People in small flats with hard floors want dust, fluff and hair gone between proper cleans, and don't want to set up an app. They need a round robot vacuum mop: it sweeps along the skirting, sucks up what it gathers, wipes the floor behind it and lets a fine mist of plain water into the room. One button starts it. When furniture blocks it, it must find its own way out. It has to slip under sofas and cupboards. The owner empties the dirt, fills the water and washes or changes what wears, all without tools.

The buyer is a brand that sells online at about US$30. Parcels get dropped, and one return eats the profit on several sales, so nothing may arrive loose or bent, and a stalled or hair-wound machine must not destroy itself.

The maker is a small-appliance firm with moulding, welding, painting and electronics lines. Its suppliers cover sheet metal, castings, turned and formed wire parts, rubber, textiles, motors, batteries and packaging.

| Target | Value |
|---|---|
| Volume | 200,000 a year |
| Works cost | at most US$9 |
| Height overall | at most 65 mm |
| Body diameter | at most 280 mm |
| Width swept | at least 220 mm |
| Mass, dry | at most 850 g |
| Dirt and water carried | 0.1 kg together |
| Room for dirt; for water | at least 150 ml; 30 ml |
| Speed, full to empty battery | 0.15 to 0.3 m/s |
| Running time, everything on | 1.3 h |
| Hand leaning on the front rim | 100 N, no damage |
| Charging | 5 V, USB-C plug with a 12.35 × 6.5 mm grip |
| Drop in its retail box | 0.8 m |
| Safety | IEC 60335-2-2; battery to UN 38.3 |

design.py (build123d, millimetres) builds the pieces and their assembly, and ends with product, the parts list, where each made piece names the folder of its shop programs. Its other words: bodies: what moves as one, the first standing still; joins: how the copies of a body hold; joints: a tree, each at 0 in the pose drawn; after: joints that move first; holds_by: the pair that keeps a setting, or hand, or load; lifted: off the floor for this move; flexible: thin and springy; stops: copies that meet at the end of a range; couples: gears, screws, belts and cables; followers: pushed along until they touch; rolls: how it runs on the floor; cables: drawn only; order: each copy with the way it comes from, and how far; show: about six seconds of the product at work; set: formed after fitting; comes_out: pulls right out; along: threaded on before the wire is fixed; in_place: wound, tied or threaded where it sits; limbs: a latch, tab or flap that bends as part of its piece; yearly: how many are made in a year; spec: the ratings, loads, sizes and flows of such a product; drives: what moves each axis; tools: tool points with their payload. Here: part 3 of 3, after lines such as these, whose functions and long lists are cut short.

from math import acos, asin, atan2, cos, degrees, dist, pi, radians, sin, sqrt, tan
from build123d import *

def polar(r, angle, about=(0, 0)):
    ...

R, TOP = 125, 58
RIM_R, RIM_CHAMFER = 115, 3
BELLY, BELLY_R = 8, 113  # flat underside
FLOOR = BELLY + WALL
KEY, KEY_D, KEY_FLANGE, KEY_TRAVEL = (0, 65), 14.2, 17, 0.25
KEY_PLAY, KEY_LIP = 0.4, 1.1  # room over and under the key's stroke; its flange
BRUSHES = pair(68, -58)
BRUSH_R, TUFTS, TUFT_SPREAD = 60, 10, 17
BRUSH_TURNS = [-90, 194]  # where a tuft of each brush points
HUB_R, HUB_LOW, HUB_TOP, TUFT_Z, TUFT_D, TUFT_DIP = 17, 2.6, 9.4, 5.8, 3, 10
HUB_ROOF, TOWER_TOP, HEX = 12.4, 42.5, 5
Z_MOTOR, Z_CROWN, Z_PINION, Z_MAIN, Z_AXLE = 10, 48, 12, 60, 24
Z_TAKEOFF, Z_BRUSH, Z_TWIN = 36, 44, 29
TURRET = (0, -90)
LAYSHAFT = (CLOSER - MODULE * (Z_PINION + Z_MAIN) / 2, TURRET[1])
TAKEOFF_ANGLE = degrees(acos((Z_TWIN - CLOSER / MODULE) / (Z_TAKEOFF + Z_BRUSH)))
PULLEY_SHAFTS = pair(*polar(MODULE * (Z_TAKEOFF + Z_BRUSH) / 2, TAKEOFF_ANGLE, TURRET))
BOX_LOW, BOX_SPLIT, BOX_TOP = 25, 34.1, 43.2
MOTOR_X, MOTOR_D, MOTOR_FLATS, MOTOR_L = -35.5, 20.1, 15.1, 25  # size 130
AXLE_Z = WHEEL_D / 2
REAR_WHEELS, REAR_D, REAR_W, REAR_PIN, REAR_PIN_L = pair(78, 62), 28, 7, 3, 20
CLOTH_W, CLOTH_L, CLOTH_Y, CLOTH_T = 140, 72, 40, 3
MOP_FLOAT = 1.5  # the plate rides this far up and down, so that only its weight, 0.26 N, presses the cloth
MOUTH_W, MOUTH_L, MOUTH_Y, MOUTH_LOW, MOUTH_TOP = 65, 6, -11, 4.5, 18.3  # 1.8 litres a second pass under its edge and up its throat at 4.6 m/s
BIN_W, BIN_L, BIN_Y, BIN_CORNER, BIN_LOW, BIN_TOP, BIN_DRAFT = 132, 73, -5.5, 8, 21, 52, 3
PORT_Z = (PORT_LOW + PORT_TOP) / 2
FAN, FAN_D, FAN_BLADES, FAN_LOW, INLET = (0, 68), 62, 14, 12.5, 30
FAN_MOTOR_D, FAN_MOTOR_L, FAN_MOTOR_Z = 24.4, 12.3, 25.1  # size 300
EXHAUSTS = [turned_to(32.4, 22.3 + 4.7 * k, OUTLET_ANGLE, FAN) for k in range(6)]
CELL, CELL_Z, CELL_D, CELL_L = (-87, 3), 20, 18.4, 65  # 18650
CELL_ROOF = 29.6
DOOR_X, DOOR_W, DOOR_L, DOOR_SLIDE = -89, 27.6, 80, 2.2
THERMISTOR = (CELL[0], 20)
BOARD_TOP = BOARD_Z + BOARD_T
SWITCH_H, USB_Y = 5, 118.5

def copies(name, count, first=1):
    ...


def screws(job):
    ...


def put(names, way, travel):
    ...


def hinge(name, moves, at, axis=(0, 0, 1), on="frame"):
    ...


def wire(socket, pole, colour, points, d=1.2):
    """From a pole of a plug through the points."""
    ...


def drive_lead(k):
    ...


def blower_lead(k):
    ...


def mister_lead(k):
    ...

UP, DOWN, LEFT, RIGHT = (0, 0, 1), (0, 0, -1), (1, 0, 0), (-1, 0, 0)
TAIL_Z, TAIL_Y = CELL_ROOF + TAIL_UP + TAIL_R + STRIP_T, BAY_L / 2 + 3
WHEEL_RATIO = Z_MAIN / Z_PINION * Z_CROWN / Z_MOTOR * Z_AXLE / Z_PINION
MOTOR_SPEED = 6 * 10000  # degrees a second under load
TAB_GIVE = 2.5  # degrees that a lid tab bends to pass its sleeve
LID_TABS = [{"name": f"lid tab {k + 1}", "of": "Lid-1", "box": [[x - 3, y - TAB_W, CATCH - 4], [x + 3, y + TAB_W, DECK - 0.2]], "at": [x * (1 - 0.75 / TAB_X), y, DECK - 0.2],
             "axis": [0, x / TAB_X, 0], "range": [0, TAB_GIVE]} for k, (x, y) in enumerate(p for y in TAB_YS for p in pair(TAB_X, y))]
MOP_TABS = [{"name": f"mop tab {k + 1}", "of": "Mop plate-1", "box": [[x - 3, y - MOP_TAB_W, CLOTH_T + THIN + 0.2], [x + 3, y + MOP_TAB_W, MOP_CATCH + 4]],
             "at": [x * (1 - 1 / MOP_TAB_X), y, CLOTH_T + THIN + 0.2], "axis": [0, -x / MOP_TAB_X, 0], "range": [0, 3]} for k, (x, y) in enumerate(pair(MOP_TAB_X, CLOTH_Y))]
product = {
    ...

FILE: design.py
    "joints": [
        # The turret is a differential: it stands while the wheels roll, and goes round with the main shaft when they are blocked.
        hinge("main shaft", "main shaft", (*TURRET, BOX_SPLIT)),
        hinge("turret swivel", "turret", (*TURRET, BOX_LOW), on="main shaft"),  # it runs on the main shaft, and its angle counts from that
        hinge("drive axle", "drive wheels", (*TURRET, AXLE_Z), LEFT, "turret"),
        hinge("layshaft", "layshaft gear", (*LAYSHAFT, BOX_SPLIT)),
        hinge("drive rotor", "drive rotor", (MOTOR_X, TURRET[1], BOX_SPLIT), LEFT),
        *[joint for k, side in enumerate(("left", "right")) for joint in (
            hinge(f"{side} pulley shaft", f"{side} pulley shaft", (*PULLEY_SHAFTS[k], BOX_SPLIT)),
            hinge(f"{side} brush", f"{side} brush", (*BRUSHES[k], HUB_ROOF)),
            hinge(f"{side} rear wheel", f"{side} rear wheel", (*REAR_WHEELS[k], REAR_D / 2), LEFT))],
        hinge("impeller", "impeller", (*FAN, FAN_MOTOR_Z)),
        {"name": "power key", "type": "slide", "on": "frame", "moves": "key", "at": [*KEY, TOP], "axis": DOWN, "range": [-KEY_PLAY, KEY_TRAVEL]},
        {"name": "switch", "type": "slide", "on": "frame", "moves": "plunger", "at": [*KEY, BOARD_TOP + SWITCH_H], "axis": DOWN, "range": [0, KEY_TRAVEL]},
        {"name": "mop float", "type": "slide", "on": "frame", "moves": "mop", "at": [0, CLOTH_Y, BELLY], "axis": UP, "range": [-MOP_FLOAT, MOP_FLOAT], "holds_by": "load", "lifted": True},
        # Shut, the lid is held by its four barbs, about 19 N; once they are free, only the hand holds it
        {"name": "lid", "type": "slide", "on": "frame", "moves": "lid", "at": [0, 0, TOP], "axis": UP, "range": [0, 60], "comes_out": True, "holds_by": "hand",
         "after": {tab["name"]: TAB_GIVE for tab in LID_TABS}},
        {"name": "bin", "type": "slide", "on": "frame", "moves": "bin", "at": [0, BIN_Y, BIN_TOP], "axis": UP, "range": [0, 40], "comes_out": True, "holds_by": ["Port gasket-1", "Dust bin-1"],
         "after": {**{tab["name"]: TAB_GIVE for tab in LID_TABS}, "lid": 60}},
    ],
    "limbs": LID_TABS + MOP_TABS,
    "stops": [{"joint": "power key", "at": -KEY_PLAY, "between": ["Power key-1", "Button plate-1"]}, {"joint": "switch", "at": KEY_TRAVEL, "between": ["Switch plunger-1", "Switch-1"]},
              {"joint": "mop float", "at": -MOP_FLOAT, "between": ["mop tab 1", "Base-1"]}, {"joint": "mop float", "at": MOP_FLOAT, "between": ["Mop plate-1", "Base-1"]}],
    "followers": [{"joint": "switch", "between": ["Switch plunger-1", "Power key-1"], "toward": -1}],
    "couples": [
        {"follows": "drive axle", "drive": "turret swivel", "ratio": -Z_PINION / Z_AXLE, "between": ["Axle crown-1", "Turret pinion-1"]},
        {"follows": "layshaft", "drive": "main shaft", "ratio": -Z_MAIN / Z_PINION, "between": ["Layshaft gear-1", "Main gear-1"]},
        {"follows": "drive rotor", "drive": "layshaft", "ratio": Z_CROWN / Z_MOTOR, "between": ["Motor pinion-1", "Layshaft gear-1"]},
        {"follows": "left pulley shaft", "drive": "main shaft", "ratio": -Z_TAKEOFF / Z_BRUSH, "between": ["Takeoff gear-1", "Main gear-1"]},
        {"follows": "right pulley shaft", "drive": "left pulley shaft", "ratio": -1, "between": ["Twin gear-2", "Twin gear-1"]},
        *[{"follows": f"{side} brush", "drive": f"{side} pulley shaft", "between": [f"Large pulley-{k}", f"Small pulley-{k}"], "belt": f"Belt-{k}"} for k, side in ((1, "left"), (2, "right"))],
    ],
    "drives": [
        {"joint": "main shaft", "by": ["Drive motor-1", "Drive motor shaft-1"], "rated": 0.011, "peak": 0.055, "speed": 2 * MOTOR_SPEED / WHEEL_RATIO, "brake": False},
        {"joint": "impeller", "by": ["Blower motor-1", "Blower motor shaft-1"], "rated": 0.001, "peak": 0.005, "speed": 6 * 8500, "brake": False},
    ],
    "rolls": {"along": [0, -1, 0], "driven_by": "drive axle",
              "wheels": [["drive axle", "Tyre-1", "Tyre-2"], ["left rear wheel", "Rear wheel-1"], ["right rear wheel", "Rear wheel-2"]]},
    "tools": [{"on": "Dust bin-1", "at": [0, BIN_Y, PORT_Z], "payload_kg": 0.1}],  # dirt and the tank's water, taken together at the bin
    # Rails: VBUS, 5 V 0.5 A from the USB-C socket, feeds only the charger. VBAT, 3.0 to 4.2 V from the cell through protection, fuse and Q6, which blocks a reversed cell,
    # 1 A running, feeds the controller and three low-side transistors. The controller ramps the motors up in turn; the protection cuts off at about 2.5 A.
    # Drive motor, 0.45 A (1.9 A stalled): Q1, drive lead. Blower motor, 0.37 A (1.6 A stalled): Q2, blower lead. Mist disc, 0.17 A at 108 kHz: Q3 and L1, mister lead.
    # The controller reads each motor's current on a shunt (R19, R21), and stops all loads when one draws over 1.1 A for two seconds.
    # The motors' plugs have two poles, the mister's three (the middle one empty) and the cell's four, each with plus on pin 1.
    # Cell and its thermistor: the four-wire lead. The power key works SW1 on the board; a second press turns all three transistors off.
    "cables": [
        *[wire("drive", k, colour, drive_lead(k)) for k, colour in enumerate(("red", "black"))],
        *[wire("blower", k, colour, blower_lead(k)) for k, colour in enumerate(("red", "black"))],
        *[wire("mister", 2 * k, colour, mister_lead(k), 0.9) for k, colour in enumerate(("red", "black"))],
        wire("cell", 0, "red", [(-55, 77, 45), (-78, 62, 39), (CELL[0], 50, TAIL_Z + 3), (CELL[0], CELL[1] + TAIL_Y, TAIL_Z + 0.4)]),
        wire("cell", 1, "black", [(-54, 75.4, 44), (-76, 58, 36), (-81, 40, 33), (-80, -10, 33), (CELL[0] + 1, -27, TAIL_Z + 2), (CELL[0], CELL[1] - TAIL_Y, TAIL_Z + 0.4)]),
        *[wire("cell", 2 + k, "white", [(-53, 73 - 2.4 * k, 46), (-73 + k, 55 - k, 41), (-83 + 1.2 * k, 38, 39), (-86.5 + 1.2 * k, 25, 37), (THERMISTOR[0] + k - 0.5, THERMISTOR[1], CELL_ROOF + 3.2)], 0.9)
          for k in (0, 1)],
    ],
    "order": [
        {"put": ["Base-1"]},
        {"group": "axle", "steps": [
            {"put": ["Drive axle-1"]}, put("Axle crown-1", RIGHT, 25), put("Drive wheel-1", LEFT, 10), put("Drive wheel-2", RIGHT, 10), put("Tyre-1", LEFT, 10), put("Tyre-2", RIGHT, 10)]},
        {"group": "motor", "steps": [{"put": ["Drive motor-1", "Drive motor shaft-1"]}, put("Motor pinion-1", LEFT, 12)]},
        # Gears are pressed onto their shafts on the bench. The main wheel lies between the two gears of the left shaft, so these two shafts drop in together.
        {"group": "main shaft", "steps": [{"put": ["Main shaft-1"]}, put("Main gear-1", UP, 20)]},
        {"group": "left shaft", "steps": [{"put": ["Pulley shaft-1"]}, put("Twin gear-1", DOWN, 20), put("Takeoff gear-1", DOWN, 15)]},
        {"group": "cluster", "steps": [{"put": ["@main shaft"]}, put("@left shaft", (*polar(1, TAKEOFF_ANGLE), 0), 15)]},
        {"group": "right shaft", "steps": [{"put": ["Pulley shaft-2"]}, put("Twin gear-2", DOWN, 20)]},
        {"group": "gearbox", "steps": [
            {"put": ["Gearbox lower-1"]}, put("Layshaft-1", UP, 30), put("@cluster", UP, 30), put("@right shaft", UP, 20),
            put("@motor", UP, 30), put("Layshaft gear-1", UP, 20), put("Gearbox upper-1", UP, 25),
            put(screws("gearbox"), UP, 20), put(copies("Small pulley", 2), UP, 10), put("Turret upper-1", DOWN, 20), put("Turret pinion-1", DOWN, 20), put("@axle", DOWN, 25),
            put("Turret lower-1", DOWN, 15), put(screws("turret"), DOWN, 20)]},
        *[step for k in (1, 2) for step in (
            {"group": f"rear wheel {k}", "steps": [{"put": [f"Wheel pin-{k}"]}, put(f"Rear wheel-{k}", LEFT, 20)]}, put(f"@rear wheel {k}", DOWN, 30))],
        put("Suction lip-1", UP, 25), put("Suction mouth-1", UP, 20), put(screws("mouth"), UP, 20), put("Mouth gasket-1", UP, 20),
        put("@gearbox", UP, 50), put(screws("feet"), UP, 30),
        {"group": "disc", "steps": [{"put": ["Mist disc-1"]}, put("Disc holder-1", DOWN, 10)]},
        {"group": "mister", "steps": [
            {"put": ["Water tank-1"]}, put("Tank top-1", UP, 35), put("Wick spring-1", UP, 35), put("Wick-1", UP, 30), put("@disc", UP, 10),
            put("Mist cap-1", UP, 10), put(screws("cap"), UP, 15), put("Stopper-1", UP, 10)]},
        put("@mister", UP, 40), put(screws("tank"), UP, 40),
        put(copies("Spindle", 2), DOWN, 45), put(copies("Large pulley", 2), UP, 15), put(screws("pulleys"), UP, 15),
        {"put": copies("Belt", 2), "in_place": "wound"},  # endless, and stretched over the pulleys by 6%
        put(["Blower motor-1", "Blower motor shaft-1"], UP, 25), put("Impeller-1", UP, 25), put("Blower cover-1", UP, 20), put(screws("cover"), UP, 25),
        {"group": "duct", "steps": [{"put": ["Air duct-1"]}, put("Port gasket-1", (0, -1, 0), 10)]}, put("@duct", UP, 20), put(screws("duct"), UP, 15),
        {"group": "board", "steps": [
            {"put": ["Board-1"]}, put(["Switch-1", "Switch plunger-1"], UP, 10), put(["USB socket-1", "Cell socket-1", "Mister socket-1", *copies("Lead socket", 2)], UP, 10)]},
        put("@board", UP, 15), put(screws("board"), UP, 15),
        put(copies("Cell contact", 2), DOWN, 35), put("Thermistor-1", UP, 10),
        put(["Cell plug-1", "Lead plug-1", "Lead plug-2"], RIGHT, 10), put("Mister plug-1", LEFT, 10),
        put("Shell-1", UP, 50), put(screws("case"), DOWN, 45), put("Power key-1", UP, 15), put("Button plate-1", UP, 10),
        put("Cell-1", DOWN, 30), {"put": ["Battery door-1"], "path": [[DOOR_SLIDE, 0, 0], [0, 0, -15]]}, put(screws("door"), DOWN, 20),
        {"group": "filter", "steps": [{"put": ["Filter frame-1"]}, put("Filter sheet-1", (0, -1, 0), 10)]},
        {"group": "bin", "steps": [{"put": ["Dust bin-1"]}, put("@filter", UP, 35), put("Bin cover-1", UP, 15)]}, put("@bin", UP, 45), put("Lid-1", UP, 20),
        *[step for k in (0, 1) for step in (
            {"group": f"brush {k + 1}", "steps": [{"put": [f"Brush hub-{k + 1}"]}, *[
                put(f"Tuft-{k * TUFTS + n + 1}", (*polar(1, BRUSH_TURNS[k] + 360 * n / TUFTS), -tan(radians(TUFT_DIP))), 10) for n in range(TUFTS)]]},
            put(f"@brush {k + 1}", DOWN, 20))],
        put("Mop plate-1", DOWN, 25),
        # The hook patches stay on the plate, and the cloth peels off with its loop patches
        {"group": "cloth", "steps": [{"put": ["Mop cloth-1"]}, put([*copies("Hook patch", 2), *copies("Loop patch", 2)], UP, 10)]}, put("@cloth", DOWN, 15),
    ],
    "show": [
        {"move": {"power key": KEY_TRAVEL}, "seconds": 0.3}, {"move": {"power key": 0}, "light": True, "seconds": 0.3},
        {"move": {"main shaft": 2880, "turret swivel": -2880, "impeller": 7200}, "seconds": 2.4, "steady": True},
        {"move": {"main shaft": 3240, "impeller": 10800}, "seconds": 1.2, "steady": True},
        {"move": {"main shaft": 5400, "turret swivel": -5040, "impeller": 16200}, "seconds": 1.8, "steady": True},
    ],
    "spec": {"size": [None, None, TOP], "grams": 650, "volts": 3.7, "watts": 3.7, "run_hours": 1.3,
             "loads": [{"on": "Shell-1", "newtons": 100, "way": DOWN, "at": [0, -RIM_R - 3, TOP]}],  # a hand that leans on the front rim
             "flows": [{"of": "air", "bar": 0.004, "in": [0, MOUTH_Y, FLOOR], "out": [*EXHAUSTS[2], FLOOR - 0.5]}]},  # the water leaves through wick and mesh
}
